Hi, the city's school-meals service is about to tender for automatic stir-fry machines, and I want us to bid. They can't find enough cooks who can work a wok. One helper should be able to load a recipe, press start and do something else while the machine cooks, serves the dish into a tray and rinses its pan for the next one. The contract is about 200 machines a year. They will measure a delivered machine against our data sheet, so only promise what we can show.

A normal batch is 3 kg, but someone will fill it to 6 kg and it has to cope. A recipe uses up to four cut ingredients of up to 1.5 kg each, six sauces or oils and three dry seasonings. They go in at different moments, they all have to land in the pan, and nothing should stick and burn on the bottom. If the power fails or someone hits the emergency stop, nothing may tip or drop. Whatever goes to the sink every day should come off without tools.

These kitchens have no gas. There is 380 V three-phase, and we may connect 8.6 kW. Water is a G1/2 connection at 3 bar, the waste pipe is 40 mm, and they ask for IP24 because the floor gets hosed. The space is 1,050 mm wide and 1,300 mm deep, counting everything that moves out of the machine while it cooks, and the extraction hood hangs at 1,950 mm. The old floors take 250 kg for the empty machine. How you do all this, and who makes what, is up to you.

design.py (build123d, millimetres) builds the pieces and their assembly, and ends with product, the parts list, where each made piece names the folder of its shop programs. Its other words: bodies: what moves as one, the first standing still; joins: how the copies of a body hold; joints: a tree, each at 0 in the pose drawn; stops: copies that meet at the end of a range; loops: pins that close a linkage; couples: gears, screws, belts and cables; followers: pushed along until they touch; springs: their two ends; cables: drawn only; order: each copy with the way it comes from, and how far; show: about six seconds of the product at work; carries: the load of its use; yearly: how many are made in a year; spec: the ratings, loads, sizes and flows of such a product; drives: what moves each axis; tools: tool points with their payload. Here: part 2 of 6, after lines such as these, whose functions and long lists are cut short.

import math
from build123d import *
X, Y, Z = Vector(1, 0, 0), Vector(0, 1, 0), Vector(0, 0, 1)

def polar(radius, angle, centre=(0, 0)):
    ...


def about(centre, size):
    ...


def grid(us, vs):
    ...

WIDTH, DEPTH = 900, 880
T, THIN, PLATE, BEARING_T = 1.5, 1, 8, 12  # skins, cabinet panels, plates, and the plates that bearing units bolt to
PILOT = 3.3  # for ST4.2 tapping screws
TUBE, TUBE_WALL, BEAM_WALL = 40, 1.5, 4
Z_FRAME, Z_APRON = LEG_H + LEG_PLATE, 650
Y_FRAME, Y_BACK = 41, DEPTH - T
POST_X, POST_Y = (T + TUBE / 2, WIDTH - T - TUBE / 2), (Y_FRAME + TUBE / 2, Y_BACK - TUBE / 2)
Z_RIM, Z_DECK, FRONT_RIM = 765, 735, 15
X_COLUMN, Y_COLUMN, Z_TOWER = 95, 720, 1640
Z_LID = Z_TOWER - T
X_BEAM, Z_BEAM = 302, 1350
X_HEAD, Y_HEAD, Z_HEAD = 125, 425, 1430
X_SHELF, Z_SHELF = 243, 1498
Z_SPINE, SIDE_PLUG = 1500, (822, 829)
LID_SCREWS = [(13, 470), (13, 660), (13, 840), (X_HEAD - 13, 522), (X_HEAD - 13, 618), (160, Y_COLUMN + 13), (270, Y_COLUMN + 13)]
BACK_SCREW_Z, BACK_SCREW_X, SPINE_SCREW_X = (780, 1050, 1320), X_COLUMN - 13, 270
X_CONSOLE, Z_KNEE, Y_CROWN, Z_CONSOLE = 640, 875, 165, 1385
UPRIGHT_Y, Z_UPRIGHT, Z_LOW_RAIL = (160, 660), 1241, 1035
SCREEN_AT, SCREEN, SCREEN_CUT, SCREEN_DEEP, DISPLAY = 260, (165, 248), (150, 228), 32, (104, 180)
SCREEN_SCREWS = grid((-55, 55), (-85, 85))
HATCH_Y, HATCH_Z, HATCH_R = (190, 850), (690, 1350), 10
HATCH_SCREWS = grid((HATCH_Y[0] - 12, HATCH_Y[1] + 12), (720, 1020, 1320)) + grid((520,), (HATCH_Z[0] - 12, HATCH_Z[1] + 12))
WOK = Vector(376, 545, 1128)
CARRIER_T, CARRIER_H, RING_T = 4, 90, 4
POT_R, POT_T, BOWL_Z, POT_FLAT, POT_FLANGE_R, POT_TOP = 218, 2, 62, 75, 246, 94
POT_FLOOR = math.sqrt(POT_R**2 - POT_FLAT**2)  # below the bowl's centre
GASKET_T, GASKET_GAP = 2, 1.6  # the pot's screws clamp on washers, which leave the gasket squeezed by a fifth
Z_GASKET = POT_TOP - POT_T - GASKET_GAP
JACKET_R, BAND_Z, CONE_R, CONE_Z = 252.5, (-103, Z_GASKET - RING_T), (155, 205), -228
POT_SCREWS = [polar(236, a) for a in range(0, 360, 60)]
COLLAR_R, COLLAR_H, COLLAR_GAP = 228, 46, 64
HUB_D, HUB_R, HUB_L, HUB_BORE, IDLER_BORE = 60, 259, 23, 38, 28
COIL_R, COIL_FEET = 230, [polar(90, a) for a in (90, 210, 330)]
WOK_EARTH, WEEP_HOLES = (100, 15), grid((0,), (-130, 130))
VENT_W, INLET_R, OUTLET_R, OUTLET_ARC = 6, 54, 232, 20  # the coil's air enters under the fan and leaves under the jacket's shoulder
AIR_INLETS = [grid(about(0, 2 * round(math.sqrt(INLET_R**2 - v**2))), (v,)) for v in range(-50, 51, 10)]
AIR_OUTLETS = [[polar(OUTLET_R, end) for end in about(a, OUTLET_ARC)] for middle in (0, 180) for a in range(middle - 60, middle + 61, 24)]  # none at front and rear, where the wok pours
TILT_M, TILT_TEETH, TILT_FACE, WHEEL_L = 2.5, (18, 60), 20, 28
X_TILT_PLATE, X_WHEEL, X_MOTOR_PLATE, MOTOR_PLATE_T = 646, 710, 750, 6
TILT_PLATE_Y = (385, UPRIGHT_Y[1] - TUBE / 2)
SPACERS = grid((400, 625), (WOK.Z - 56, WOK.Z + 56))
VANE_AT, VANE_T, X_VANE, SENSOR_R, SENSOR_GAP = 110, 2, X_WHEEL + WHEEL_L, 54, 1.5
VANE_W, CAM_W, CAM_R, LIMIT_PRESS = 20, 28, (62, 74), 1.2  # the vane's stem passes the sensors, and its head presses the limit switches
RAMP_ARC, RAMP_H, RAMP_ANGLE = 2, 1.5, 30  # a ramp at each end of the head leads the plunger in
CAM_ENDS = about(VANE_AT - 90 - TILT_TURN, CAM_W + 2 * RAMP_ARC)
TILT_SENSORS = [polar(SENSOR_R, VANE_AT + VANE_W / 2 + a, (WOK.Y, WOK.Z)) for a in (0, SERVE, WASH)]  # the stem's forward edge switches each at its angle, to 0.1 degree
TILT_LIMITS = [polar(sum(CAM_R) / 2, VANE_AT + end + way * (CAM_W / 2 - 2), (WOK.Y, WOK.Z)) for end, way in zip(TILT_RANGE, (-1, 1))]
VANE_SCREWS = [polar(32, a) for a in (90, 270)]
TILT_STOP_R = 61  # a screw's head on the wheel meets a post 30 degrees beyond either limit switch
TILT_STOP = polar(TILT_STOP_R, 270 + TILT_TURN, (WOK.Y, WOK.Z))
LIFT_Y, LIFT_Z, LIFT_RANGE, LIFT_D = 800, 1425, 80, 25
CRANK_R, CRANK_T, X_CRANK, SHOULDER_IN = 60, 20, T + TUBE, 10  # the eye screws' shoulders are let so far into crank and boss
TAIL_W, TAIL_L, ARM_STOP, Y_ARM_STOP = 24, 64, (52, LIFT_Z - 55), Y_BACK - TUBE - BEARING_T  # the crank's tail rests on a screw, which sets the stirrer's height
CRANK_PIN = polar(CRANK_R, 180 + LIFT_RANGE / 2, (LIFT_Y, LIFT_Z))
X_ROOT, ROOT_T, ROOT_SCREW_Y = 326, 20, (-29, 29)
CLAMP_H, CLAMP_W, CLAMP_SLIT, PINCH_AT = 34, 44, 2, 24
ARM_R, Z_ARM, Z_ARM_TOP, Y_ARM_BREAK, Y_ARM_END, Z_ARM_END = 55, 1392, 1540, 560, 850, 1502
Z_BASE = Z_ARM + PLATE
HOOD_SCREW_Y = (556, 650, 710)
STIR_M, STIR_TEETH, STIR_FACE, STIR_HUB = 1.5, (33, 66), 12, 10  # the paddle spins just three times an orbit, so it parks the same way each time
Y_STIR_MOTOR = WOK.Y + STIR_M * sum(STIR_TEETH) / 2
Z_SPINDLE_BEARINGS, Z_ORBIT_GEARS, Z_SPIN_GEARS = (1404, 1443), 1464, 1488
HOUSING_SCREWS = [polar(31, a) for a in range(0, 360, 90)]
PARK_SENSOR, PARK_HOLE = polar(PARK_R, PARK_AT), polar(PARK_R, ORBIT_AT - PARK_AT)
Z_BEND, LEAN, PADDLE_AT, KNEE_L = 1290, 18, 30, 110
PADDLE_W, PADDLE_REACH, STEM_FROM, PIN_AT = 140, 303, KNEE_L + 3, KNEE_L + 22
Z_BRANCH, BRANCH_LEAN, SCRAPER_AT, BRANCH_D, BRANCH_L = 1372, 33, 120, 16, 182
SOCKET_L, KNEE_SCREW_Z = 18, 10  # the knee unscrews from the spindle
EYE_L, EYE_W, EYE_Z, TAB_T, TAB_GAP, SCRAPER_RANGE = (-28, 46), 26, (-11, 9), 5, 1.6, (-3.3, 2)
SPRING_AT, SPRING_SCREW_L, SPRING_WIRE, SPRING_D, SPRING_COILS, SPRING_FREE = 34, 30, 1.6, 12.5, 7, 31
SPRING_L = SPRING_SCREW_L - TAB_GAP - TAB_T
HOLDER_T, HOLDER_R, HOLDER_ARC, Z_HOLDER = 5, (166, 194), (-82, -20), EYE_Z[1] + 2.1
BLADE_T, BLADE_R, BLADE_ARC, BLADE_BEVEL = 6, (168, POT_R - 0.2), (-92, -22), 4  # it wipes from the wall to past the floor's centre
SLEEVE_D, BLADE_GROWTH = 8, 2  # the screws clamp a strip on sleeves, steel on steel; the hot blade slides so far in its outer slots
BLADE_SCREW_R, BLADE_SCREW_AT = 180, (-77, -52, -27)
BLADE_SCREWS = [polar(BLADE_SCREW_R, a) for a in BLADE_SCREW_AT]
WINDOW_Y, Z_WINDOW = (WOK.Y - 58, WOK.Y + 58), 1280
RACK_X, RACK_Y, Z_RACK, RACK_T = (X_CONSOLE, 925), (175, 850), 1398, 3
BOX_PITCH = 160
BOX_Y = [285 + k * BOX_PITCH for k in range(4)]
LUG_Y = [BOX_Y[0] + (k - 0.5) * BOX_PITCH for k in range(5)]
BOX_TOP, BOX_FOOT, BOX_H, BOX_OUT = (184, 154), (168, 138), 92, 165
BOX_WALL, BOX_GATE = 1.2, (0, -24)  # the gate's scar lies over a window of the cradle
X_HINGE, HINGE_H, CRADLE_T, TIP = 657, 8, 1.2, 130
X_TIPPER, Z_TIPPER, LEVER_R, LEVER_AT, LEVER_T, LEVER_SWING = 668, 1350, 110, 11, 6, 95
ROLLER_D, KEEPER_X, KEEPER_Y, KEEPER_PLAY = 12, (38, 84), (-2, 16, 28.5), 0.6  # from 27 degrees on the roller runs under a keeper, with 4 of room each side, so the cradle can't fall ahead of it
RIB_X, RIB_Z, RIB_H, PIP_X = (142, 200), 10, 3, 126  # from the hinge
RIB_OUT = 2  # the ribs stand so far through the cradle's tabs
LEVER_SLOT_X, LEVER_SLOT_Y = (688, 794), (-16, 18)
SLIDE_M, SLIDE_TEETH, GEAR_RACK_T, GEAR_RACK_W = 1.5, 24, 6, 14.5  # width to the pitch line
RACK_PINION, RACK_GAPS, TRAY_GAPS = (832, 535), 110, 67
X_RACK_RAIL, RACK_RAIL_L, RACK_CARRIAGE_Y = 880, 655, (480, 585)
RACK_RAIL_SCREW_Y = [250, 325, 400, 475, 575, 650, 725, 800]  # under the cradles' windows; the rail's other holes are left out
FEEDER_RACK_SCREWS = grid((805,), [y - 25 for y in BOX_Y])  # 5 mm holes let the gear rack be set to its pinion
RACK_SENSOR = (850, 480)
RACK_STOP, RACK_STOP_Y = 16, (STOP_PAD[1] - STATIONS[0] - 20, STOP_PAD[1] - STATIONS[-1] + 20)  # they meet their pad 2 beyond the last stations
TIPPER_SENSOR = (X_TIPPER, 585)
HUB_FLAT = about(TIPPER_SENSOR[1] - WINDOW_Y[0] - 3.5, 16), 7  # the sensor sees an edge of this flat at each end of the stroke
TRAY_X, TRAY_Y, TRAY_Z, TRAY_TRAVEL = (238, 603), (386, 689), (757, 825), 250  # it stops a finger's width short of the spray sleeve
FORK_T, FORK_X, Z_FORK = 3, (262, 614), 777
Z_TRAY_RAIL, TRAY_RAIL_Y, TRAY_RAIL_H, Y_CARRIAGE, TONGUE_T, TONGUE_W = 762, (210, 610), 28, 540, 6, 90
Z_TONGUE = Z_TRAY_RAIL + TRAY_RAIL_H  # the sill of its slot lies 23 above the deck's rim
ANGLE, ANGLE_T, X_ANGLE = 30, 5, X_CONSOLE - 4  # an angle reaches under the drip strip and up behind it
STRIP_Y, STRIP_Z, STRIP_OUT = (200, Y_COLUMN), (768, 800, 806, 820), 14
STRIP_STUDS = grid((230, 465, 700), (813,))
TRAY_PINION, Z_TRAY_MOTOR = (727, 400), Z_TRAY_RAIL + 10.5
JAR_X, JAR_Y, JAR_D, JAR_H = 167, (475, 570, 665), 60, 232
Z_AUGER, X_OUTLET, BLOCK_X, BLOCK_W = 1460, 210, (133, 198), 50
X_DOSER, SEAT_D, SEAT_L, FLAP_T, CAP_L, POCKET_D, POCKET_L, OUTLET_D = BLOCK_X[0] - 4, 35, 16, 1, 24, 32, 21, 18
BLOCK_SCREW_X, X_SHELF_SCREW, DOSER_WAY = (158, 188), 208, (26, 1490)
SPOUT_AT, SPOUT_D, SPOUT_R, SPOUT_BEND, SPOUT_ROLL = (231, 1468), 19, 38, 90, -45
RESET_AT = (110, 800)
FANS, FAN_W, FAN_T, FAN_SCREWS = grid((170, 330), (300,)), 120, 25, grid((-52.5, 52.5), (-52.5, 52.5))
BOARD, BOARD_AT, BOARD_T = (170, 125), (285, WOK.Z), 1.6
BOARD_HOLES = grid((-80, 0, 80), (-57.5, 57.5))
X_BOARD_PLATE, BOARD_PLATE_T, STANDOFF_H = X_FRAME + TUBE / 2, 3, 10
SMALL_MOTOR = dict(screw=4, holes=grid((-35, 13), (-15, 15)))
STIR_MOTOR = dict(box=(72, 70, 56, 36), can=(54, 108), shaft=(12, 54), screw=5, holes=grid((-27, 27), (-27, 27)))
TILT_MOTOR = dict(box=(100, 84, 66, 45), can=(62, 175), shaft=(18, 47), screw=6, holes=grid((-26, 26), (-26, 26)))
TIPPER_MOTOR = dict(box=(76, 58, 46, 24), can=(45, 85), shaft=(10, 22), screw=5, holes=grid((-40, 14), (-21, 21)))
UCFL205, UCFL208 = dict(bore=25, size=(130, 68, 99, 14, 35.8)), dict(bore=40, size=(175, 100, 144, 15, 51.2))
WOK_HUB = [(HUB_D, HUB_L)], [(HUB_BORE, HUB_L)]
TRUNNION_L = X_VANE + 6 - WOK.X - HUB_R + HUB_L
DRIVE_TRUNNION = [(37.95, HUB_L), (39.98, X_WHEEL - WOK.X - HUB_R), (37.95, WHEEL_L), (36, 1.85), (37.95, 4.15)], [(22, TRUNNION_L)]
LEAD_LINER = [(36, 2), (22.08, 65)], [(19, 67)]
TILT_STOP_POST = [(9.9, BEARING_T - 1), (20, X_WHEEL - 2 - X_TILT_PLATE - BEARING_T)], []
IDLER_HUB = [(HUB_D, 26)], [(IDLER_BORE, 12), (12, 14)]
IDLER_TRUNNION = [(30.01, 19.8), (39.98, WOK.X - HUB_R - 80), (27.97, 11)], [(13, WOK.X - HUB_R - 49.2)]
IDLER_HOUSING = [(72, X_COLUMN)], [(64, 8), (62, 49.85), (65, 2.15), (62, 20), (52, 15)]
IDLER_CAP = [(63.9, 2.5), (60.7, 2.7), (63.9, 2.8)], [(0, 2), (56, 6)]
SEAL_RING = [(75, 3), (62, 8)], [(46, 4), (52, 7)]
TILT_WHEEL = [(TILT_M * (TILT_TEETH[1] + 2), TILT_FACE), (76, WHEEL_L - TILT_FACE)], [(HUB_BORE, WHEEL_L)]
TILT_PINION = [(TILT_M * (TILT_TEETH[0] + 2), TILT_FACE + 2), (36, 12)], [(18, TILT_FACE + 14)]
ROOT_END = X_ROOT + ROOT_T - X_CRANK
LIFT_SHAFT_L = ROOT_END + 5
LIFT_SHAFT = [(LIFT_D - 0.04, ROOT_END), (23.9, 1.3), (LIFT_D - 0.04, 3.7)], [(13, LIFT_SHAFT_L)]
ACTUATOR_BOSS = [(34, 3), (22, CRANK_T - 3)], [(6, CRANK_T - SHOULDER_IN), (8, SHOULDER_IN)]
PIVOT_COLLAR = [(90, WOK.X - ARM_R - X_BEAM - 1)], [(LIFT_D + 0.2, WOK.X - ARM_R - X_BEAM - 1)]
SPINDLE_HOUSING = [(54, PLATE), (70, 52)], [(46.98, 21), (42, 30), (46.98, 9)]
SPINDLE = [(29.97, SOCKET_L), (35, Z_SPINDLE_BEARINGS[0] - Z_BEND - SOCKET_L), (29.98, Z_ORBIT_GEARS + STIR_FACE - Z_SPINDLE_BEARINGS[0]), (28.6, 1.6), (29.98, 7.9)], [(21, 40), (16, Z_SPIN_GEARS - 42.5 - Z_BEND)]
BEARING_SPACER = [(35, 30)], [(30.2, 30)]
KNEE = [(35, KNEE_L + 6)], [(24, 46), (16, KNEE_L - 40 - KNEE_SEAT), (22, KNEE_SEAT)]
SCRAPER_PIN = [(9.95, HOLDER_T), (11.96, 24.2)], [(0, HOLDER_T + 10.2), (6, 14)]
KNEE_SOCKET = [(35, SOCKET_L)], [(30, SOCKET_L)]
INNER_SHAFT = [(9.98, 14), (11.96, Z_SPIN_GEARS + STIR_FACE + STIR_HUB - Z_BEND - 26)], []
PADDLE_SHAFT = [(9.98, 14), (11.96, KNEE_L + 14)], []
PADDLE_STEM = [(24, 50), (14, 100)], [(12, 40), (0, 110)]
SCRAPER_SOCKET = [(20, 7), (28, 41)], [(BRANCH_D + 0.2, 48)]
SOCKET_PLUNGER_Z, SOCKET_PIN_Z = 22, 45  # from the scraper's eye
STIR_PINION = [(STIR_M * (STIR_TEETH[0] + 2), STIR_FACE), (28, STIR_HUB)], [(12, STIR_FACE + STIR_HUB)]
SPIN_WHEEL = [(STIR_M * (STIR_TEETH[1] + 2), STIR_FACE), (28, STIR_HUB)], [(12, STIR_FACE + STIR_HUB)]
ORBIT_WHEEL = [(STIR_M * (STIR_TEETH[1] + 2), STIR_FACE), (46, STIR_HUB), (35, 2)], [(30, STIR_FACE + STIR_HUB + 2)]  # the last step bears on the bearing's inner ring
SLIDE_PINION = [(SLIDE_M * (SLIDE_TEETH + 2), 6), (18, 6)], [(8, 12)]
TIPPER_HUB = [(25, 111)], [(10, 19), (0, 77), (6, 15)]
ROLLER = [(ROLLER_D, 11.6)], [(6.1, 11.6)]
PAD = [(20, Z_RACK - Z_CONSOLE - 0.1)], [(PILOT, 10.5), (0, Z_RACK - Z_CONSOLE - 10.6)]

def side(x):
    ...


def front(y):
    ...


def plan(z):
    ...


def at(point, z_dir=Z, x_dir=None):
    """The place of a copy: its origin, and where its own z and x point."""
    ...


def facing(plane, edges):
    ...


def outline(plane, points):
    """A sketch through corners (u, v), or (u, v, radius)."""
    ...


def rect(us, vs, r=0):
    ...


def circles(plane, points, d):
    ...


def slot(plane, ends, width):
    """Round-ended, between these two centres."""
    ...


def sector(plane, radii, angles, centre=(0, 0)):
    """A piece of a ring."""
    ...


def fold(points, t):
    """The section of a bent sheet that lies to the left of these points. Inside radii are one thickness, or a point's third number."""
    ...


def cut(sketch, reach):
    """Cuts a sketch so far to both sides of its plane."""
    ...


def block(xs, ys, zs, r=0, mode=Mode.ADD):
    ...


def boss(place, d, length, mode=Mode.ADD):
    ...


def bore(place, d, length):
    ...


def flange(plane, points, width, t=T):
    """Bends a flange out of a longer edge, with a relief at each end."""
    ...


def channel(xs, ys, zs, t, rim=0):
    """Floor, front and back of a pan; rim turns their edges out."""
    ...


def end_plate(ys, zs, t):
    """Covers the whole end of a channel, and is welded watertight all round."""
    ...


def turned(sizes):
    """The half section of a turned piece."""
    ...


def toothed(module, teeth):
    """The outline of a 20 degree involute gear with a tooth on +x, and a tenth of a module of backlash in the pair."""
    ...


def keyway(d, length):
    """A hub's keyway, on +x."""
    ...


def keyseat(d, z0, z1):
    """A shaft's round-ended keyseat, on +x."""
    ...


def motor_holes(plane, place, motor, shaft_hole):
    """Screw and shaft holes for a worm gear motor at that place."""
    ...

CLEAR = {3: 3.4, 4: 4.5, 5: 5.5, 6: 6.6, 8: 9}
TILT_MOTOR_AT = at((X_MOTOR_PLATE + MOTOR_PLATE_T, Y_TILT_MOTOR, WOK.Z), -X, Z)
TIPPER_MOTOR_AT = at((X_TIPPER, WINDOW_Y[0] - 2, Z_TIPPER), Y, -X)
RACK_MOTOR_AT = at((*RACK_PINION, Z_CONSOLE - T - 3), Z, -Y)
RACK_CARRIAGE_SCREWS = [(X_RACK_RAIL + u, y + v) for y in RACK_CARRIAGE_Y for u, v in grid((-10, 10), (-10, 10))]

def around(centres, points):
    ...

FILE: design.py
def make_head_box():
    """Front and floor of the doser head; the floor runs on under the jars."""
    floor = plan(Z_HEAD)
    with BuildPart() as p:
        extrude(outline(side(T), fold([(Y_HEAD, Z_LID), (Y_HEAD, Z_HEAD), (Y_COLUMN, Z_HEAD)], T)), amount=X_HEAD - T)
        block((X_HEAD, X_SHELF - T), (Y_HEAD + 2 * T + 1, Y_COLUMN), (Z_HEAD, Z_HEAD + T))
        cut(circles(floor, grid((X_OUTLET,), JAR_Y), OUTLET_D + 2) + circles(floor, grid(BLOCK_SCREW_X, JAR_Y), CLEAR[4]), 2)
    return p.part


def make_head_wall():
    wall = side(X_HEAD - T)
    with BuildPart() as p:
        extrude(outline(wall, [(Y_HEAD + T, Z_HEAD + T, 2), (Y_COLUMN, Z_HEAD + T), (Y_COLUMN, Z_LID), (Y_HEAD + T, Z_LID)]), amount=T)
        for _, y in LID_SCREWS[3:5]:
            flange(front(y + 15), [(X_HEAD, Z_LID - 3 * T), (X_HEAD, Z_LID), (X_HEAD - 24, Z_LID)], 30)
        cut(circles(wall, grid(JAR_Y, (Z_AUGER,)), PLANETARY_GEAR_MOTOR_D + 4), 2)
        cut(circles(plan(Z_LID), LID_SCREWS[3:5], PILOT), 2)
    return p.part


def make_shelf():
    x0, x1, y0, top = X_HEAD + 0.3, X_SHELF - 2 * T, Y_HEAD + 2 * T, plan(Z_SHELF)
    with BuildPart() as p:
        extrude(outline(side(x0), fold([(Y_COLUMN - 0.3, Z_SHELF), (Y_HEAD, Z_SHELF), (Y_HEAD, Z_HEAD)], T)), amount=x1 - x0)
        extrude(outline(front(Y_COLUMN - 0.3), fold([(X_SHELF, Z_HEAD), (X_SHELF, Z_SHELF), (x1 - 5, Z_SHELF)], T)), amount=Y_COLUMN - 0.3 - y0)
        block((x0, X_SHELF), (Y_HEAD, Y_HEAD + T), (Z_HEAD, Z_SHELF - 2 * T))
        cut(circles(top, grid((JAR_X,), JAR_Y), 26) + circles(top, grid((X_SHELF_SCREW,), JAR_Y), CLEAR[4]), 2)
        cut(circles(front(Y_HEAD), [SPOUT_AT], SPOUT_D + 0.3), 2)
    return p.part


def make_tower_lid():
    with BuildPart() as p:
        extrude(outline(plan(Z_LID), [(0, Y_HEAD, 2), (X_HEAD, Y_HEAD, 2), (X_HEAD, Y_COLUMN), (X_BEAM, Y_COLUMN, 3), (X_BEAM, DEPTH, 2), (0, DEPTH, 2)]), amount=T)
        cut(circles(plan(Z_LID), LID_SCREWS, CLEAR[4]), 2)
    return p.part


TOWER_BACK_SCREWS = grid((POST_X[0], BACK_SCREW_X), BACK_SCREW_Z) + grid((POST_X[0], SPINE_SCREW_X), (Z_SPINE + TUBE / 2,))


def make_tower_back():
    x1, x2 = X_COLUMN - 0.5, X_BEAM - 2
    with BuildPart() as p:
        extrude(outline(front(Y_BACK + THIN), [(2, Z_APRON, 2), (x1, Z_APRON, 2), (x1, Z_BEAM), (x2, Z_BEAM, 2), (x2, Z_LID - 0.5, 2), (2, Z_LID - 0.5, 2)]), amount=THIN)
        cut(circles(front(Y_BACK), TOWER_BACK_SCREWS, CLEAR[4]), 2)
    return p.part


# ======================================================================== console
CONSOLE_EDGE = [(DEPTH, Z_CONSOLE), (Y_CROWN, Z_CONSOLE, 2 * T), (0, Z_KNEE, 2 * T)]


def make_console_wall():
    wall = side(X_CONSOLE)
    with BuildPart() as p:
        extrude(outline(wall, [(T, Z_DECK - T), (DEPTH, Z_DECK - T), *CONSOLE_EDGE, (0, Z_RIM), (T, Z_RIM)]), amount=T)
        cut(outline(wall, rect(WINDOW_Y, (Z_WINDOW, Z_CONSOLE + 1))), 2)
        cut(outline(wall, rect((Y_CARRIAGE - TRAY_TRAVEL - TONGUE_W / 2 - 2, Y_CARRIAGE + TONGUE_W / 2 + 2), (Z_TONGUE - 2, Z_TONGUE + TONGUE_T + 2), 1)), 2)
        cut(circles(wall, [(WOK.Y, WOK.Z)], SEAL_RING[0][1][0] + 0.2) + circles(wall, STRIP_STUDS, CLEAR[4]), 2)
    return p.part


def make_drip_strip():
    """Hangs 20 below the tray's slot; its top leg is bedded in sealant."""
    x = X_CONSOLE - STRIP_OUT
    with BuildPart() as p:
        extrude(outline(front(STRIP_Y[1]), fold(list(zip((x, x, X_CONSOLE, X_CONSOLE), STRIP_Z)), THIN)), amount=STRIP_Y[1] - STRIP_Y[0])
    return p.part


def make_right_skin():
    """Right side and back of the console, with the service hatch and the reset button."""
    wall, back = side(WIDTH - T), DEPTH - 2 * T
    with BuildPart() as p:
        extrude(outline(wall, [(0, Z_APRON), (back, Z_APRON), (back, Z_CONSOLE), *CONSOLE_EDGE[1:]]), amount=T)
        extrude(outline(plan(Z_APRON), fold([(WIDTH, back - 5), (WIDTH, DEPTH), (X_CONSOLE + T, DEPTH)], T)), amount=Z_CONSOLE - T - Z_APRON)
        flange(front(480), [(WIDTH - 30, Z_APRON), (WIDTH, Z_APRON), (WIDTH, Z_APRON + 3 * T)], 380)
        cut([outline(wall, rect(HATCH_Y, HATCH_Z, HATCH_R)), *circles(wall, HATCH_SCREWS, PILOT), *circles(wall, [RESET_AT], 22.3)], 2)
    return p.part


def make_hatch():
    with BuildPart() as p:
        extrude(outline(side(WIDTH), rect((HATCH_Y[0] - 22, HATCH_Y[1] + 22), (HATCH_Z[0] - 22, HATCH_Z[1] + 22), 10)), amount=THIN)
        cut(circles(side(WIDTH), HATCH_SCREWS, CLEAR[4]), 2)
    return p.part


def make_screen_clamp():
    """Bridges the screen's back and bears on the panel."""
    half = SCREEN_CUT[0] / 2 + 6
    with BuildPart() as p:
        extrude(outline(front(10), fold([(-half, -T), (-half, -SCREEN_DEEP - T), (half, -SCREEN_DEEP - T), (half, -T)], T)), amount=20)
        cut(circles(plan(-SCREEN_DEEP), [(u, 0) for u, _ in SCREEN_SCREWS[::2]], CLEAR[4]), 2)
    return p.part


def make_board_plate():
    with BuildPart() as p:
        extrude(outline(side(X_BOARD_PLATE), rect(about(BOARD_AT[0], BOARD[0] + 16), about(WOK.Z, 190), 4)), amount=BOARD_PLATE_T)
        cut(circles(side(X_BOARD_PLATE), around([BOARD_AT], BOARD_HOLES), 3), 4)
    return p.part


def make_controller():
    with BuildPart() as p:
        with BuildSketch():
            Rectangle(*BOARD)
            with Locations(*BOARD_HOLES):
                Circle(1.6, mode=Mode.SUBTRACT)
        extrude(amount=BOARD_T)
    return p.part


# ======================================================================== wok
def hoop(radius, t, zs, gap=0.1):
    """Rolled strip with its seam at the back; the hole for each hub is cut in the flat, so it flares."""
    extrude(sector(plan(zs[0]), (radius - t, radius), (90 + gap / 2, 450 - gap / 2)), amount=zs[1] - zs[0])
    r = HUB_D / 2 + 0.2
    flare = r / math.sqrt((radius - t) ** 2 - r**2)
    for way in (-1, 1):
        ends = [side(way * x) * Face(Wire([Edge.make_circle(r)])).transform_geometry(Matrix([[flare * x / r, 0, 0, 0], [0, 1, 0, 0], [0, 0, 1, 0]])) for x in (radius - t - 4, radius + 1)]
        loft(ends, mode=Mode.SUBTRACT)


def make_jacket_band():
    with BuildPart() as p:
        hoop(JACKET_R, T, BAND_Z)
    return p.part


def make_carrier_ring():
    with BuildPart() as p:
        hoop(JACKET_R - T, CARRIER_T, about(0, CARRIER_H))
    return p.part


def make_wok_hub():
    with BuildPart() as p:
        revolve(turned(WOK_HUB), Axis.Z)
        keyway(HUB_BORE, HUB_L)
    return p.part


def make_idler_hub():
    with BuildPart() as p:
        revolve(turned(IDLER_HUB), Axis.Z)
    return p.part


def pot_ring(outer, z, t, hole):
    with BuildPart() as p:
        with BuildSketch(plan(z)):
            Circle(outer)
            Circle(POT_R + 7, mode=Mode.SUBTRACT)
            with Locations(*POT_SCREWS):
                Circle(hole / 2, mode=Mode.SUBTRACT)
        extrude(amount=t)
    return p.part


def make_top_ring():
    return pot_ring(JACKET_R, BAND_Z[1], RING_T, 4)


def make_pot_gasket():
    return pot_ring(POT_FLANGE_R, Z_GASKET, GASKET_T, 12.4)


CONE_LINE = [(0, CONE_Z), (CONE_R[0], CONE_Z, 15), (CONE_R[1], BAND_Z[0] - T, 4), (JACKET_R, BAND_Z[0] - T)]


def make_jacket_cone():
    """The fan on its floor blows room air along the coil. The slots face down in cooking and away from the jet in washing; splashes leave by the weep holes."""
    with BuildPart() as p:
        revolve(outline(Plane.XZ, fold(CONE_LINE, T)), Axis.Z)
        cut(circles(plan(CONE_Z), [*COIL_FEET, WOK_EARTH, *WEEP_HOLES], CLEAR[6]) + circles(plan(CONE_Z), FAN_SCREWS, CLEAR[4]), 2)
        cut([slot(plan(CONE_Z), ends, VENT_W) for ends in AIR_INLETS] + [slot(plan(BAND_Z[0]), ends, VENT_W) for ends in AIR_OUTLETS], 2)
    return p.part


def pot_line(offset):
    """The pot's inside, or a line so far outside it: flat floor, bowl, wall, lip and flange."""
    r, lip = POT_R + offset, 6 - offset
    start = -math.degrees(math.asin((POT_FLOOR + offset) / r))
    bowl, knuckle = [polar(r, a, (0, BOWL_Z)) for a in (start, start / 2, 0)], [polar(lip, a, (POT_R + 6, POT_TOP - 6)) for a in (180, 135, 90)]
    return [Edge.make_line((0, bowl[0][1]), bowl[0]), Edge.make_three_point_arc(*bowl), Edge.make_line(bowl[2], knuckle[0]),
            Edge.make_three_point_arc(*knuckle), Edge.make_line(knuckle[2], (POT_FLANGE_R, POT_TOP - offset))]


def make_pot():
    inner, outer = pot_line(0), pot_line(POT_T)
    with BuildPart() as p:
        revolve(facing(Plane.XZ, [*inner, *outer, Edge.make_line(inner[0] @ 0, outer[0] @ 0), Edge.make_line(inner[-1] @ 1, outer[-1] @ 1)]), Axis.Z)
        cut(circles(plan(POT_TOP), POT_SCREWS, CLEAR[4]), 3)
    return p.part


def make_collar():
    """Splash collar, open at the front where the wok pours."""
    with BuildPart() as p:
        extrude(sector(plan(POT_TOP), (COLLAR_R - 2, COLLAR_R), (COLLAR_GAP / 2 - 90, 270 - COLLAR_GAP / 2)), amount=COLLAR_H)
        fillet(p.edges().filter_by(GeomType.LINE).group_by(Axis.Z)[-1], 14)
    return p.part


# ======================================================================== tilt drive
def make_drive_trunnion():
    """Hollow for the coil's leads. At 95 N m the hub's key bears 98 MPa, the wheel's 83."""
    with BuildPart() as p:
        revolve(turned(DRIVE_TRUNNION), Axis.Z)
        for seat in TRUNNION_SEATS:
            keyseat(HUB_BORE, *seat)
    return p.part


TRUNNION_SEATS = [(-8, HUB_L - 0.5), (TRUNNION_L - 31.5, TRUNNION_L + 8)]


def make_lead_liner():
    """One from each end of the trunnion, so that the leads touch no steel."""
    with BuildPart() as p:
        revolve(turned(LEAD_LINER), Axis.Z)
    return p.part


def make_tilt_stop():
    with BuildPart() as p:
        revolve(turned(TILT_STOP_POST), Axis.Z)
    return p.part


def make_idler_trunnion():
    """One screw through it clamps the bearing and draws it into its hub."""
    with BuildPart() as p:
        revolve(turned(IDLER_TRUNNION), Axis.Z)
    return p.part


def make_idler_housing():
    with BuildPart() as p:
        revolve(turned(IDLER_HOUSING), Axis.Z)
    return p.part


def make_idler_cap():
    """Held by its O-ring; a suction cup draws it. It gives the way in for the bearing"""
    with BuildPart() as p:
        revolve(turned(IDLER_CAP), Axis.Z)
    return p.part


def make_seal_ring():
    with BuildPart() as p:
        revolve(turned(SEAL_RING), Axis.Z)
    return p.part


def make_tilt_plate():
    wall = side(X_TILT_PLATE)
    with BuildPart() as p:
        extrude(outline(wall, rect(TILT_PLATE_Y, (Z_LOW_RAIL + TUBE / 2, Z_UPRIGHT - TUBE), 3)), amount=BEARING_T)
        cut(circles(wall, [(WOK.Y, WOK.Z)], 64) + circles(wall, grid(about(WOK.Y, UCFL208["size"][2]), (WOK.Z,)), 12) + circles(wall, SPACERS, 8) + circles(wall, [TILT_STOP], 10), 13)
        cut(outline(wall, rect((412, 452), about(WOK.Z, 96), 10)), 13)
    return p.part


def make_motor_plate():
    wall = side(X_MOTOR_PLATE)
    with BuildPart() as p:
        extrude(outline(wall, rect(TILT_PLATE_Y, about(WOK.Z, 160), 10)), amount=MOTOR_PLATE_T)
        cut(circles(wall, [(WOK.Y, WOK.Z)], 70) + circles(wall, SPACERS, CLEAR[8]) + circles(wall, TILT_SENSORS + TILT_LIMITS, 12), 9)
        motor_holes(wall, TILT_MOTOR_AT, TILT_MOTOR, 30)
    return p.part


def make_spacer():
    with BuildPart() as p:
        with BuildSketch():
            Circle(8)
            Circle(5, mode=Mode.SUBTRACT)
        extrude(amount=X_MOTOR_PLATE - X_TILT_PLATE - BEARING_T)
    return p.part


def gear(sizes, module, teeth, set_screw=0, keyed=True):
    """Teeth on the first step, the hub after it; the set screw bears on the key or the flat."""
    (_, face), (bore_d, length) = sizes[0][0], sizes[1][0]
    extrude(toothed(module, teeth), amount=length)
    revolve(turned(sizes), Axis.Z, mode=Mode.INTERSECT)
    if keyed:
        keyway(bore_d, length)
    if set_screw:
        bore(at((0, 0, (face + length) / 2), X), set_screw, 20)


def make_tilt_wheel():
    with BuildPart() as p:
        gear(TILT_WHEEL, TILT_M, TILT_TEETH[1])
        cut(circles(plan(WHEEL_L), VANE_SCREWS, 5), 14)
        cut(circles(plan(0), [(TILT_STOP_R, 0)], 8), TILT_FACE + 1)
    return p.part


def make_tilt_pinion():
    with BuildPart() as p:
        gear(TILT_PINION, TILT_M, TILT_TEETH[0], 5)
    return p.part


def vane_blank():
    with BuildPart() as p:
        extrude(circles(plan(0), [(0, 0)], 78), amount=VANE_T)
        extrude(sector(plan(0), (30, CAM_R[1]), about(sum(CAM_ENDS) / 2, VANE_W)), amount=VANE_T)
        extrude(sector(plan(0), CAM_R, CAM_ENDS), amount=VANE_T)
        cut(circles(plan(0), [(0, 0)], 50) + circles(plan(0), VANE_SCREWS, CLEAR[5]), 3)
    return p.part


def make_vane():
    """The wheel's hub stands it 8 off the wheel, so that the sensors see nothing beside it."""
    run = RAMP_H / math.tan(math.radians(RAMP_ANGLE))
    with BuildPart() as p:
        add(vane_blank())
        for end, way in zip(CAM_ENDS, (1, -1)):
            across = Plane(origin=polar(sum(CAM_R) / 2, end), x_dir=polar(way, end + 90), z_dir=polar(way, end))
            cut(outline(across, [(0, VANE_T - RAMP_H), (run, VANE_T), (0, VANE_T)]), (CAM_R[1] - CAM_R[0]) / 2 + 1)
    return p.part


# ======================================================================== arm lift
def make_cheek():
    with BuildPart() as p:
        extrude(outline(side(0), rect((LIFT_Y - 42, Y_BACK), (Z_BEAM + T, Z_SPINE), 3)), amount=BEARING_T)
        cut(circles(side(0), [(LIFT_Y, LIFT_Z)], 40) + circles(side(0), grid((LIFT_Y,), about(LIFT_Z, UCFL205["size"][2])), 12), 13)
    return p.part


LIFT_SEATS = [(-8, CRANK_T), (ROOT_END - ROOT_T, LIFT_SHAFT_L + 8)]


def make_lift_shaft():
    with BuildPart() as p:
        revolve(turned(LIFT_SHAFT), Axis.Z)
        for seat in LIFT_SEATS:
            keyseat(LIFT_D, *seat)
    return p.part


def make_lift_crank():
    pin, way = (CRANK_PIN[1] - LIFT_Z, LIFT_Y - CRANK_PIN[0]), 90 + LIFT_RANGE / 2
    with BuildPart() as p:
        with BuildSketch():
            Circle(24)
            with Locations(Rot(0, 0, way) * Pos(CRANK_R / 2, 0)):
                SlotCenterToCenter(CRANK_R, 22)
            with Locations((-TAIL_L / 2, 0)):
                RectangleRounded(TAIL_L, TAIL_W, 2)
        extrude(amount=CRANK_T)
        cut(circles(plan(0), [(0, 0)], LIFT_D) + circles(plan(0), [pin], 6), CRANK_T + 1)
        cut(circles(plan(CRANK_T), [pin], 8), SHOULDER_IN)
        keyway(LIFT_D, CRANK_T)
        bore(at((0, 0, CRANK_T / 2), X), 6, 30)
    return p.part


def make_arm_stop_lug():
    """Welded across the tower post's front, so that it bears on both side walls; the actuator draws the crank onto its screw, and stops at its current limit."""
    with BuildPart() as p:
        extrude(outline(front(Y_ARM_STOP + BEARING_T), rect((T + 2 * TUBE_WALL, ARM_STOP[0] + 12), about(ARM_STOP[1], 32), 1)), amount=BEARING_T)
        cut(circles(front(Y_ARM_STOP), [ARM_STOP], 8), BEARING_T + 1)
    return p.part


def make_actuator_boss():
    with BuildPart() as p:
        revolve(turned(ACTUATOR_BOSS), Axis.Z)
    return p.part


def make_pivot_collar():
    with BuildPart() as p:
        revolve(turned(PIVOT_COLLAR), Axis.Z)
    return p.part


def root_blank():
    low, half = Z_BASE - LIFT_Z, CLAMP_W / 2
    with BuildPart() as p:
        extrude(outline(plan(0), [(low, -40, 1), (0, -40, 6), (10, -half, 6), (CLAMP_H, -half, 3), (CLAMP_H, half, 3), (10, half, 6), (0, 40, 6), (low, 40, 1)]), amount=ROOT_T)
    return p.part


def make_arm_root():
    """Keyed, and clamped on the shaft by a screw across its slit; a circlip stands behind it."""
    pinch = at((PINCH_AT, -CLAMP_W / 2, ROOT_T / 2), Y)
    with BuildPart() as p:
        add(root_blank())
        cut(circles(plan(0), [(0, 0)], LIFT_D), ROOT_T + 1)
        keyway(LIFT_D, ROOT_T)
        block((0, CLAMP_H), about(0, CLAMP_SLIT), (0, ROOT_T), mode=Mode.SUBTRACT)
        bore(pinch, 8, CLAMP_W)
        bore(pinch, CLEAR[8], CLAMP_W / 2)
        cut(circles(side(Z_BASE - LIFT_Z), grid(ROOT_SCREW_Y, (ROOT_T / 2,)), 8), 20)
    return p.part


# ======================================================================== arm and stirrer
def arm_plan(r, end):
    return [(WOK.X - r, end), (WOK.X - r, WOK.Y - r, r), (WOK.X + r, WOK.Y - r, r), (WOK.X + r, end)]


ROOT_SCREWS = grid((X_ROOT + ROOT_T / 2,), [LIFT_Y + v for v in ROOT_SCREW_Y])
ARM_CROWN = [(Y_ARM_END, Z_ARM_END), (Y_ARM_BREAK, Z_ARM_TOP), (WOK.Y - ARM_R - 1, Z_ARM_TOP)]


def make_arm_base():
    """The play of its screws lets the spindle be centred on the pot, and the motor be set to the gears."""
    top, r = plan(Z_BASE), ARM_R - T - 0.05
    with BuildPart() as p:
        extrude(outline(plan(Z_ARM), arm_plan(r, Y_ARM_END - 2)), amount=PLATE)
        cut(circles(top, [(WOK.X, WOK.Y)], 54.3) + circles(top, around([(WOK.X, WOK.Y)], [*HOUSING_SCREWS, PARK_SENSOR]), CLEAR[4]), 9)
        cut(circles(top, around([(WOK.X, Y_STIR_MOTOR)], STIR_MOTOR["holes"]), CLEAR[5]) + circles(top, ROOT_SCREWS, CLEAR[8]), 9)
        for x in about(WOK.X, 2 * r):
            cut(circles(side(x), grid(HOOD_SCREW_Y, (Z_ARM + PLATE / 2,)), 4), 12)
    return p.part


def make_hood():
    with BuildPart() as p:
        extrude(outline(plan(Z_ARM - 2), fold([(*q[:2], ARM_R - T) for q in arm_plan(ARM_R, Y_ARM_END)], T)), amount=Z_ARM_TOP - Z_ARM + 2)
        cut(outline(side(WOK.X), [*ARM_CROWN[:2], (Y_ARM_END, Z_ARM_TOP)]), ARM_R + 1)
        cut(outline(side(WOK.X - ARM_R), rect(about(LIFT_Y, LIFT_D + 2), (Z_ARM - 20, LIFT_Z + LIFT_D / 2 + 1), LIFT_D / 2 + 1)), 2)
        cut(circles(side(WOK.X), grid(HOOD_SCREW_Y, (Z_ARM + PLATE / 2,)), CLEAR[4]), ARM_R + 1)
    return p.part


def make_hood_top():
    with BuildPart() as p:
        extrude(outline(side(WOK.X - ARM_R + T), fold([(Y_ARM_END, Z_ARM - 2), *ARM_CROWN], T)), amount=2 * (ARM_R - T))
        extrude(outline(plan(Z_ARM - 3), arm_plan(ARM_R - T, Y_ARM_END + 1)), amount=200, mode=Mode.INTERSECT)
    return p.part


def make_spindle_housing():
    with BuildPart() as p:
        revolve(turned(SPINDLE_HOUSING), Axis.Z)
        cut(circles(plan(PLATE), HOUSING_SCREWS, 4), 12)
    return p.part


SPINDLE_SEAT = (Z_ORBIT_GEARS - 9 - Z_BEND, Z_ORBIT_GEARS + 11 - Z_BEND)
INNER_SEAT = (Z_SPIN_GEARS + 1 - Z_BEND - 12, Z_SPIN_GEARS + 21 - Z_BEND - 12)
JOINT_PIN_Z = 7  # from the end of each shaft in the universal joint


def make_bearing_spacer():
    with BuildPart() as p:
        revolve(turned(BEARING_SPACER), Axis.Z)
    return p.part


def make_spindle():
    """Its load turns with it, so it slides into the inner rings; only the outer rings are pressed."""
    with BuildPart() as p:
        revolve(turned(SPINDLE), Axis.Z)
        keyseat(30, *SPINDLE_SEAT)
        cut(circles(front(0), [(0, KNEE_SCREW_Z)], 4), 18)
    return p.part


def make_knee_socket():
    with BuildPart() as p:
        revolve(turned(KNEE_SOCKET), Axis.Z)
        cut(circles(front(0), [(0, KNEE_SCREW_Z)], 4.2), 18)
    return p.part


def make_knee():
    """Leans away from the spindle; the socket is welded to its mitred end before the bushes go in."""
    with BuildPart() as p:
        revolve(turned(KNEE), Axis.Z)
        slant = 20 * math.tan(math.radians(LEAN))
        cut(outline(front(0), [(-20, 6 + slant), (20, 6 - slant), (20, -2), (-20, -2)]), 20)
    return p.part

def make_inner_shaft():
    with BuildPart() as p:
        revolve(turned(INNER_SHAFT), Axis.Z)
        keyseat(12, *INNER_SEAT)
        cut(circles(side(0), [(0, JOINT_PIN_Z)], 3), 6)
    return p.part


def make_paddle_shaft():
    with BuildPart() as p:
        revolve(turned(PADDLE_SHAFT), Axis.Z)
        cut(circles(side(0), [(0, JOINT_PIN_Z)], 3) + circles(side(0), [(0, PIN_AT - 12)], 5.2), 7)
    return p.part


def make_paddle_stem():
    with BuildPart() as p:
        revolve(turned(PADDLE_STEM), Axis.Z)
        bore(at((0, 0, PIN_AT - STEM_FROM), X), 10, 15)
    return p.part


def make_paddle():
    """Along y from the knee; it turns over what the scraper lifts, 10 above the floor."""
    half, stem_end = PADDLE_W / 2, STEM_FROM + sum(length for _, length in PADDLE_STEM[0])
    with BuildPart() as p:
        with BuildSketch():
            with BuildLine():
                ThreePointArc((-half, PADDLE_REACH - 20), (0, PADDLE_REACH), (half, PADDLE_REACH - 20))
                Polyline((half, PADDLE_REACH - 20), (half - 6, PADDLE_REACH - 48), (16, stem_end - 24), (-16, stem_end - 24), (6 - half, PADDLE_REACH - 48), (-half, PADDLE_REACH - 20))
            make_face()
            with Locations((0, stem_end - 20)):
                Rectangle(14.2, 40, mode=Mode.SUBTRACT)
            with Locations(*grid((-44, -24, 24, 44), (PADDLE_REACH - 30,))):
                Circle(6, mode=Mode.SUBTRACT)
        extrude(amount=1.5, both=True)
    return p.part


BRANCH_FROM = SPINDLE[0][1][0] / 2 / math.sin(math.radians(BRANCH_LEAN))


def make_branch_rod():
    with BuildPart() as p:
        boss(at((0, 0, -BRANCH_D)), BRANCH_D, BRANCH_L - BRANCH_FROM + BRANCH_D)
        half = BRANCH_D / 2 + 1
        slant = half / math.tan(math.radians(BRANCH_LEAN))
        cut(outline(front(0), [(-half, slant), (half, -slant), (half, -2 * half), (-half, -2 * half)]), half)
        end = BRANCH_L - BRANCH_FROM
        bore(at((0, 0, end - SOCKET_PLUNGER_Z), X), 5.4, BRANCH_D)
        cut(circles(side(0), [(0, end - SOCKET_PIN_Z)], 6), BRANCH_D)
    return p.part


def make_scraper_socket():
    """Slides over the branch's end with the whole scraper; its notches straddle the cross pin, which takes the twist off the plunger."""
    with BuildPart() as p:
        revolve(turned(SCRAPER_SOCKET), Axis.Z)
        bore(at((0, 0, SOCKET_PLUNGER_Z), X), 10, 20)
        block((-15, 15), about(0, 6.2), (SOCKET_PIN_Z - 3.2, 49), mode=Mode.SUBTRACT)
    return p.part


HINGE_AT = Pos(*polar(BRANCH_L - EYE_L[0], BRANCH_LEAN - 90, (0, Z_BRANCH - WOK.Z - BOWL_Z))) * Rot(0, 0, BRANCH_LEAN - 90)  # from the bowl's centre; x along the branch
TAB_FACE, Z_SPRING = -EYE_W / 2 - TAB_GAP, sum(EYE_Z) / 2


def make_scraper_eye():
    """About the hinge; its two lower corners stop the spring tab."""
    with BuildPart() as p:
        block(EYE_L, about(0, EYE_W), EYE_Z)
        cut(circles(plan(0), [(0, 0)], 16), 12)
        bore(at((SPRING_AT, -EYE_W / 2, Z_SPRING), Y), 6, 14)
    return p.part


def make_scraper_pin():
    with BuildPart() as p:
        revolve(turned(SCRAPER_PIN), Axis.Z)
    return p.part


def make_spring_tab():
    """About the hinge; it is welded to the holder."""
    face = front(TAB_FACE)
    with BuildPart() as p:
        extrude(outline(face, rect(EYE_L, (EYE_Z[0], Z_HOLDER))), amount=TAB_T)
        cut(outline(face, rect(about(SPRING_AT, 11.4), about(Z_SPRING, 8.6), 4.3)), TAB_T + 1)
    return p.part


def make_scraper_spring():
    with BuildPart() as p:
        with BuildSketch():
            Circle(SPRING_D / 2)
            Circle(SPRING_D / 2 - SPRING_WIRE, mode=Mode.SUBTRACT)
        extrude(amount=SPRING_L)
    return p.part


def make_blade_holder():
    """About the bowl's centre, x outward and y up."""
    arm, low = Plane(HINGE_AT), TAB_FACE - TAB_T - 3
    with BuildPart() as p:
        extrude(sector(plan(0), HOLDER_R, HOLDER_ARC), amount=HOLDER_T)
        extrude(outline(arm, [(EYE_L[0] - 3, low, 4), (90, low), (90, EYE_W / 2 - 6), (0, EYE_W / 2), (EYE_L[0] - 3, EYE_W / 2, 10)]), amount=HOLDER_T)
        cut(circles(arm, [(0, 0)], 10) + circles(plan(0), BLADE_SCREWS, 5), HOLDER_T + 1)
    return p.part


BLADE_FLOOR = 0.1 - POT_FLOOR
BLADE_HEEL = -math.degrees(math.asin(-BLADE_FLOOR / BLADE_R[1]))  # where its edge leaves the floor
BLADE_SLOTS = [[polar(way * BLADE_GROWTH * (k != 1), a + 90, polar(BLADE_SCREW_R, a)) for way in (-1, 1)] for k, a in enumerate(BLADE_SCREW_AT)]


def blade_blank():
    (inner, outer), (start, end) = BLADE_R, BLADE_ARC
    back, heel = polar(inner, start), polar(outer, BLADE_HEEL)
    with BuildPart() as p:
        with BuildSketch():
            with BuildLine():
                Polyline(back, (back[0], BLADE_FLOOR), heel)
                RadiusArc(heel, polar(outer, end), -outer)
                Line(polar(outer, end), polar(inner, end))
                RadiusArc(polar(inner, end), back, inner)
            make_face()
        extrude(amount=BLADE_T)
    return p.part


def make_blade():
    """The face z = 0 leads; the edge is bevelled behind it."""
    with BuildPart() as p:
        add(blade_blank())
        chamfer([edge for edge in p.edges().group_by(Axis.Z)[-1] if math.hypot(*tuple(edge @ 0.5)[:2]) > POT_FLOOR], BLADE_BEVEL)
        with BuildSketch():
            with Locations(*[Rot(0, 0, a) * Pos(BLADE_SCREW_R, 0) for a in BLADE_SCREW_AT[::2]]):
                SlotCenterToCenter(2 * BLADE_GROWTH, SLEEVE_D, rotation=90)
            with Locations(BLADE_SCREWS[1]):
                Circle(SLEEVE_D / 2)
        extrude(amount=BLADE_T, mode=Mode.SUBTRACT)
    return p.part


def make_blade_strip():
    with BuildPart() as p:
        extrude(sector(plan(0), about(BLADE_SCREW_R, 18), (BLADE_SCREW_AT[0] - 3.5, BLADE_SCREW_AT[-1] + 3.5)), amount=T)
        fillet(p.edges().filter_by(Axis.Z), 4)
        cut(circles(plan(0), BLADE_SCREWS, CLEAR[5]), 2)
    return p.part


def make_stir_pinion():
    with BuildPart() as p:
        gear(STIR_PINION, STIR_M, STIR_TEETH[0], 5)
    return p.part


def make_spin_wheel():
    with BuildPart() as p:
        gear(SPIN_WHEEL, STIR_M, STIR_TEETH[1], 5)
    return p.part


def make_orbit_wheel():
    with BuildPart() as p:
        gear(ORBIT_WHEEL, STIR_M, STIR_TEETH[1])
        cut(circles(plan(0), [PARK_HOLE], 6), STIR_FACE + 1)
    return p.part


# ======================================================================== box feeder
def make_rack():
    x, t, top = 674, RACK_T, plan(Z_RACK + RACK_T)
    with BuildPart() as p:
        extrude(outline(side(x), fold([(RACK_Y[0], Z_RACK + 21), (RACK_Y[0], Z_RACK), (RACK_Y[1], Z_RACK), (RACK_Y[1], Z_RACK + 21)], t)), amount=RACK_X[1] - x)
        fillet([e for e in p.edges().filter_by(Axis.Y) if e.center().Z > Z_RACK + 20], 6)
        extrude(outline(plan(Z_RACK), [(RACK_X[0], RACK_Y[0] + 2 * t, 4), (x, RACK_Y[0] + 2 * t), (x, RACK_Y[1] - 2 * t), (RACK_X[0], RACK_Y[1] - 2 * t, 4)]), amount=t)
        cut([outline(top, rect(LEVER_SLOT_X, about(y, 110), 8)) for y in BOX_Y], t + 1)
        cut(circles(top, [(RACK_SENSOR[0], RACK_SENSOR[1] + y - WOK.Y) for y in BOX_Y], 16) + circles(top, grid((X_RACK_RAIL,), RACK_RAIL_SCREW_Y), 3), t + 1)
        cut(circles(top, FEEDER_RACK_SCREWS, 4), t + 1)
    return p.part


def make_rack_stop():
    with BuildPart() as p:
        block(about(0, RACK_STOP), about(0, RACK_STOP), (0, PLATE), 2)
    return p.part


def make_hinge_lug():
    with BuildPart() as p:
        extrude(outline(plan(0), [(-9, -HINGE_H), (16, -HINGE_H), (6, 7, 6), (-9, 7, 7)]), amount=RACK_T / 2, both=True)
        cut(circles(plan(0), [(0, 0)], 6.2), 2)
    return p.part


ROD_L, ROD_THREAD = LUG_Y[-1] - LUG_Y[0] + RACK_T + 12, 8


def make_hinge_rod():
    with BuildPart() as p:
        Cylinder(3, ROD_L, align=(Align.CENTER, Align.CENTER, Align.MIN))
    return p.part


TAB_X, TAB_Y, TAB_H = (80, 202), 74, 40


def make_cradle():
    """About its hinge; the box's ribs slide into the two tabs from outside, so tipping drives them home. A finger on each ear stops it on the rack."""
    t, z, ear, half = CRADLE_T, -HINGE_H, (BOX_PITCH - RACK_T) / 2 - 1, TAB_Y - 2 * CRADLE_T
    landing = [polar(along, 180 - TIP, polar(HINGE_H, 270 - TIP)) for along in (14, 2)]
    with BuildPart() as p:
        extrude(outline(plan(z), [(2, -half), (242, -half, 8), (242, half, 8), (2, half)]), amount=t)
        extrude(outline(side(TAB_X[0]), fold([(-TAB_Y, z + TAB_H), (-TAB_Y, z), (TAB_Y, z), (TAB_Y, z + TAB_H)], t)), amount=TAB_X[1] - TAB_X[0])
        extrude(outline(side(2), fold([(-ear, 6), (-ear, z), (ear, z), (ear, 6)], t)), amount=22)
        for y in (-ear + t, ear):
            extrude(outline(front(y), [(3, z + 2 * t), (3, 6), (14, 6), (9, landing[0][1], 2), *landing, (-6, 1), (-6, z + 2 * t, 5.5)]), amount=t)
        cut(circles(front(0), [(0, 0)], 6.3), ear + 1)
        cut([outline(front(0), rect((RIB_X[0] - 0.2, TAB_X[1] + 1), about(z + t + RIB_Z, RIB_H + 0.6))), *circles(front(0), [(PIP_X, z + t + RIB_Z)], RIB_H + 0.6)], TAB_Y + 1)
        cut([outline(plan(z), rect((x, 228), ys, 8)) for x, ys in ((45, (-54, -18)), (KEEPER_X[1] + 8, (18, 54)))], 2)
    return p.part


def make_cradle_keeper():
    """About the cradle's hinge; spot-welded under it."""
    (y0, y1, y2), top = KEEPER_Y, -HINGE_H - T
    low = top - ROLLER_D - KEEPER_PLAY
    with BuildPart() as p:
        extrude(outline(side(KEEPER_X[0]), fold([(y0, low), (y1, low), (y1, top), (y2, top)], T)), amount=KEEPER_X[1] - KEEPER_X[0])
    return p.part


def make_ingredient_box():
    """A rib on each long side slides into the cradle, and a pip ahead of it snaps in."""
    with BuildPart() as p:
        for wall, mode in ((0, Mode.ADD), (BOX_WALL, Mode.SUBTRACT)):
            ends = [outline(plan(z), rect(about(0, size[0] - 2 * wall), about(0, size[1] - 2 * wall), 12 - wall)) for size, z in ((BOX_FOOT, wall), (BOX_TOP, BOX_H + wall / 100))]
            loft(ends, mode=mode)
            if not wall:
                for way in (-1, 1):
                    block([x - BOX_OUT for x in RIB_X], sorted((way * BOX_FOOT[1] / 2, way * (TAB_Y + RIB_OUT))), about(RIB_Z, RIB_H))
                    pip = at((PIP_X - BOX_OUT, way * (TAB_Y - CRADLE_T + 0.6), RIB_Z), -way * Y)
                    with Locations(pip):
                        Cone(RIB_H / 2 - 0.9, RIB_H / 2, 0.9, align=(Align.CENTER, Align.CENTER, Align.MIN))
                    boss(pip * Pos(0, 0, 0.9), RIB_H, 4)
        fillet(p.edges().filter_by_position(Axis.Z, *about(BOX_WALL, 0.1)), BOX_WALL / 2)
    return p.part


def make_tipper_pocket():
    """The recess behind the console's window."""
    t, x0, x1, top = 2, X_CONSOLE + T, 800, Z_CONSOLE - T
    y0, y1, z0 = WINDOW_Y[0] - t, WINDOW_Y[1] + t, Z_WINDOW - t
    with BuildPart() as p:
        extrude(outline(side(x0), fold([(y0, top), (y0, z0), (y1, z0), (y1, top)], t)), amount=x1 - 2 * t - x0)
        extrude(outline(front(y1 - 2 * t), fold([(x1 - 9, z0), (x1, z0), (x1, top)], t)), amount=y1 - y0 - 4 * t)
        block((x1 - t, x1), (y0, y1), (z0 + 2 * t, top))
        motor_holes(front(y0 - 5), TIPPER_MOTOR_AT, TIPPER_MOTOR, 14)
        cut(circles(front(y1), [(X_TIPPER, Z_TIPPER)], 10) + circles(plan(z0), [TIPPER_SENSOR], 12.5), 3)
    return p.part


def make_tipper_hub():
    with BuildPart() as p:
        revolve(turned(TIPPER_HUB), Axis.Z)
        bore(at((0, 0, 5), -X), 5, 15)
        block((-14, 14), (HUB_FLAT[1], 14), HUB_FLAT[0], mode=Mode.SUBTRACT)
    return p.part


LEVER_TIP, LEVER_ELBOW = polar(LEVER_R, LEVER_AT), polar(85, -43)


def make_tipper_lever():
    """Cranked, so that it reaches round the rack's inner edge."""
    with BuildPart() as p:
        with BuildSketch():
            Circle(19)
            for a, b, width in (((0, 0), LEVER_ELBOW, 15), (LEVER_ELBOW, LEVER_TIP, ROLLER_D - 1)):
                with Locations(Pos((a[0] + b[0]) / 2, (a[1] + b[1]) / 2) * Rot(0, 0, math.degrees(math.atan2(b[1] - a[1], b[0] - a[0])))):
                    SlotCenterToCenter(math.dist(a, b), width)
        extrude(amount=LEVER_T)
        cut(circles(plan(0), [(0, 0)], 25.2) + circles(plan(0), [LEVER_TIP], 5), LEVER_T + 1)
    return p.part


def make_roller():
    with BuildPart() as p:
        revolve(turned(ROLLER), Axis.Z)
    return p.part


def make_pad():
    with BuildPart() as p:
        revolve(turned(PAD), Axis.Z)
    return p.part


def make_doubler():
    """Stiffens the console's top under the rack's carriages and motor."""
    under = plan(Z_CONSOLE - T - 3)
    with BuildPart() as p:
        extrude(outline(under, rect((804, WIDTH - 3), (450, 620), 4)), amount=3)
        cut(circles(under, RACK_CARRIAGE_SCREWS, CLEAR[3]) + circles(under, [RACK_SENSOR], 12), 4)
        motor_holes(under, RACK_MOTOR_AT, SMALL_MOTOR, 14)
    return p.part


def gear_rack(gaps):
    """Along y, with its pitch line on x = 0 and a tooth at each whole pitch."""
    pitch, slope = math.pi * SLIDE_M, math.tan(math.radians(20))
    half = lambda x: pitch / 4 + 0.025 * SLIDE_M + x * slope
    gap = [(SLIDE_M, -1), (-1.25 * SLIDE_M, -1), (-1.25 * SLIDE_M, 1), (SLIDE_M, 1)]
    teeth = [(x, (k + 0.5) * pitch + way * half(x)) for k in range(gaps) for x, way in gap]
    extrude(outline(plan(0), [(-GEAR_RACK_W, 0), (SLIDE_M, 0), *teeth, (SLIDE_M, gaps * pitch), (-GEAR_RACK_W, gaps * pitch)]), amount=GEAR_RACK_T)


def make_feeder_gear_rack():
    with BuildPart() as p:
        gear_rack(RACK_GAPS)
        cut(circles(plan(0), around([(-FEEDER_RACK_AT.X, -FEEDER_RACK_AT.Y)], FEEDER_RACK_SCREWS), 5), GEAR_RACK_T + 1)
    return p.part


def make_slide_pinion():
    with BuildPart() as p:
        gear(SLIDE_PINION, SLIDE_M, SLIDE_TEETH, 3, keyed=False)
    return p.part


# ======================================================================== tray
PITCH_R = SLIDE_M * SLIDE_TEETH / 2
TRAY_RACK_AT = Vector(TRAY_PINION[0] - PITCH_R, TRAY_PINION[1] - 6.5 * math.pi * SLIDE_M, Z_TONGUE - GEAR_RACK_T)
FEEDER_RACK_AT = Vector(RACK_PINION[0] - PITCH_R, RACK_PINION[1] - 59.5 * math.pi * SLIDE_M, Z_RACK - GEAR_RACK_T)


def make_tray():
    with BuildPart() as p:
        channel((TRAY_X[0] + THIN, TRAY_X[1] - THIN), TRAY_Y, TRAY_Z, THIN, rim=7)
    return p.part


def make_tray_end():
    with BuildPart() as p:
        end_plate(TRAY_Y, TRAY_Z, THIN)
    return p.part


FORK_Y, FORK_Z = (TRAY_Y[0] - 1.5, TRAY_Y[1] + 1.5), (Z_FORK, TRAY_Z[1] - THIN)


def make_tray_fork():
    with BuildPart() as p:
        block((FORK_X[1] - PLATE, FORK_X[1]), FORK_Y, FORK_Z)
        block((FORK_X[1] - PLATE, FORK_X[1]), about(Y_CARRIAGE, TONGUE_W), (Z_TONGUE - ANGLE + ANGLE_T, Z_FORK))
    return p.part


def make_fork_tine():
    """The tray hangs on two of these by its rims."""
    with BuildPart() as p:
        extrude(outline(front(0), [(FORK_X[0], FORK_Z[0], 14), (FORK_X[1], FORK_Z[0], 1), (FORK_X[1], FORK_Z[1], 1), (FORK_X[0], FORK_Z[1], 14)]), amount=FORK_T)
    return p.part


def make_tongue_angle():
    """Along z, with its heel on the axis."""
    with BuildPart() as p:
        extrude(outline(plan(0), [(0, 0), (ANGLE, 0), (ANGLE, ANGLE_T), (ANGLE_T, ANGLE_T), (ANGLE_T, ANGLE), (0, ANGLE)]), amount=TONGUE_W)
    return p.part
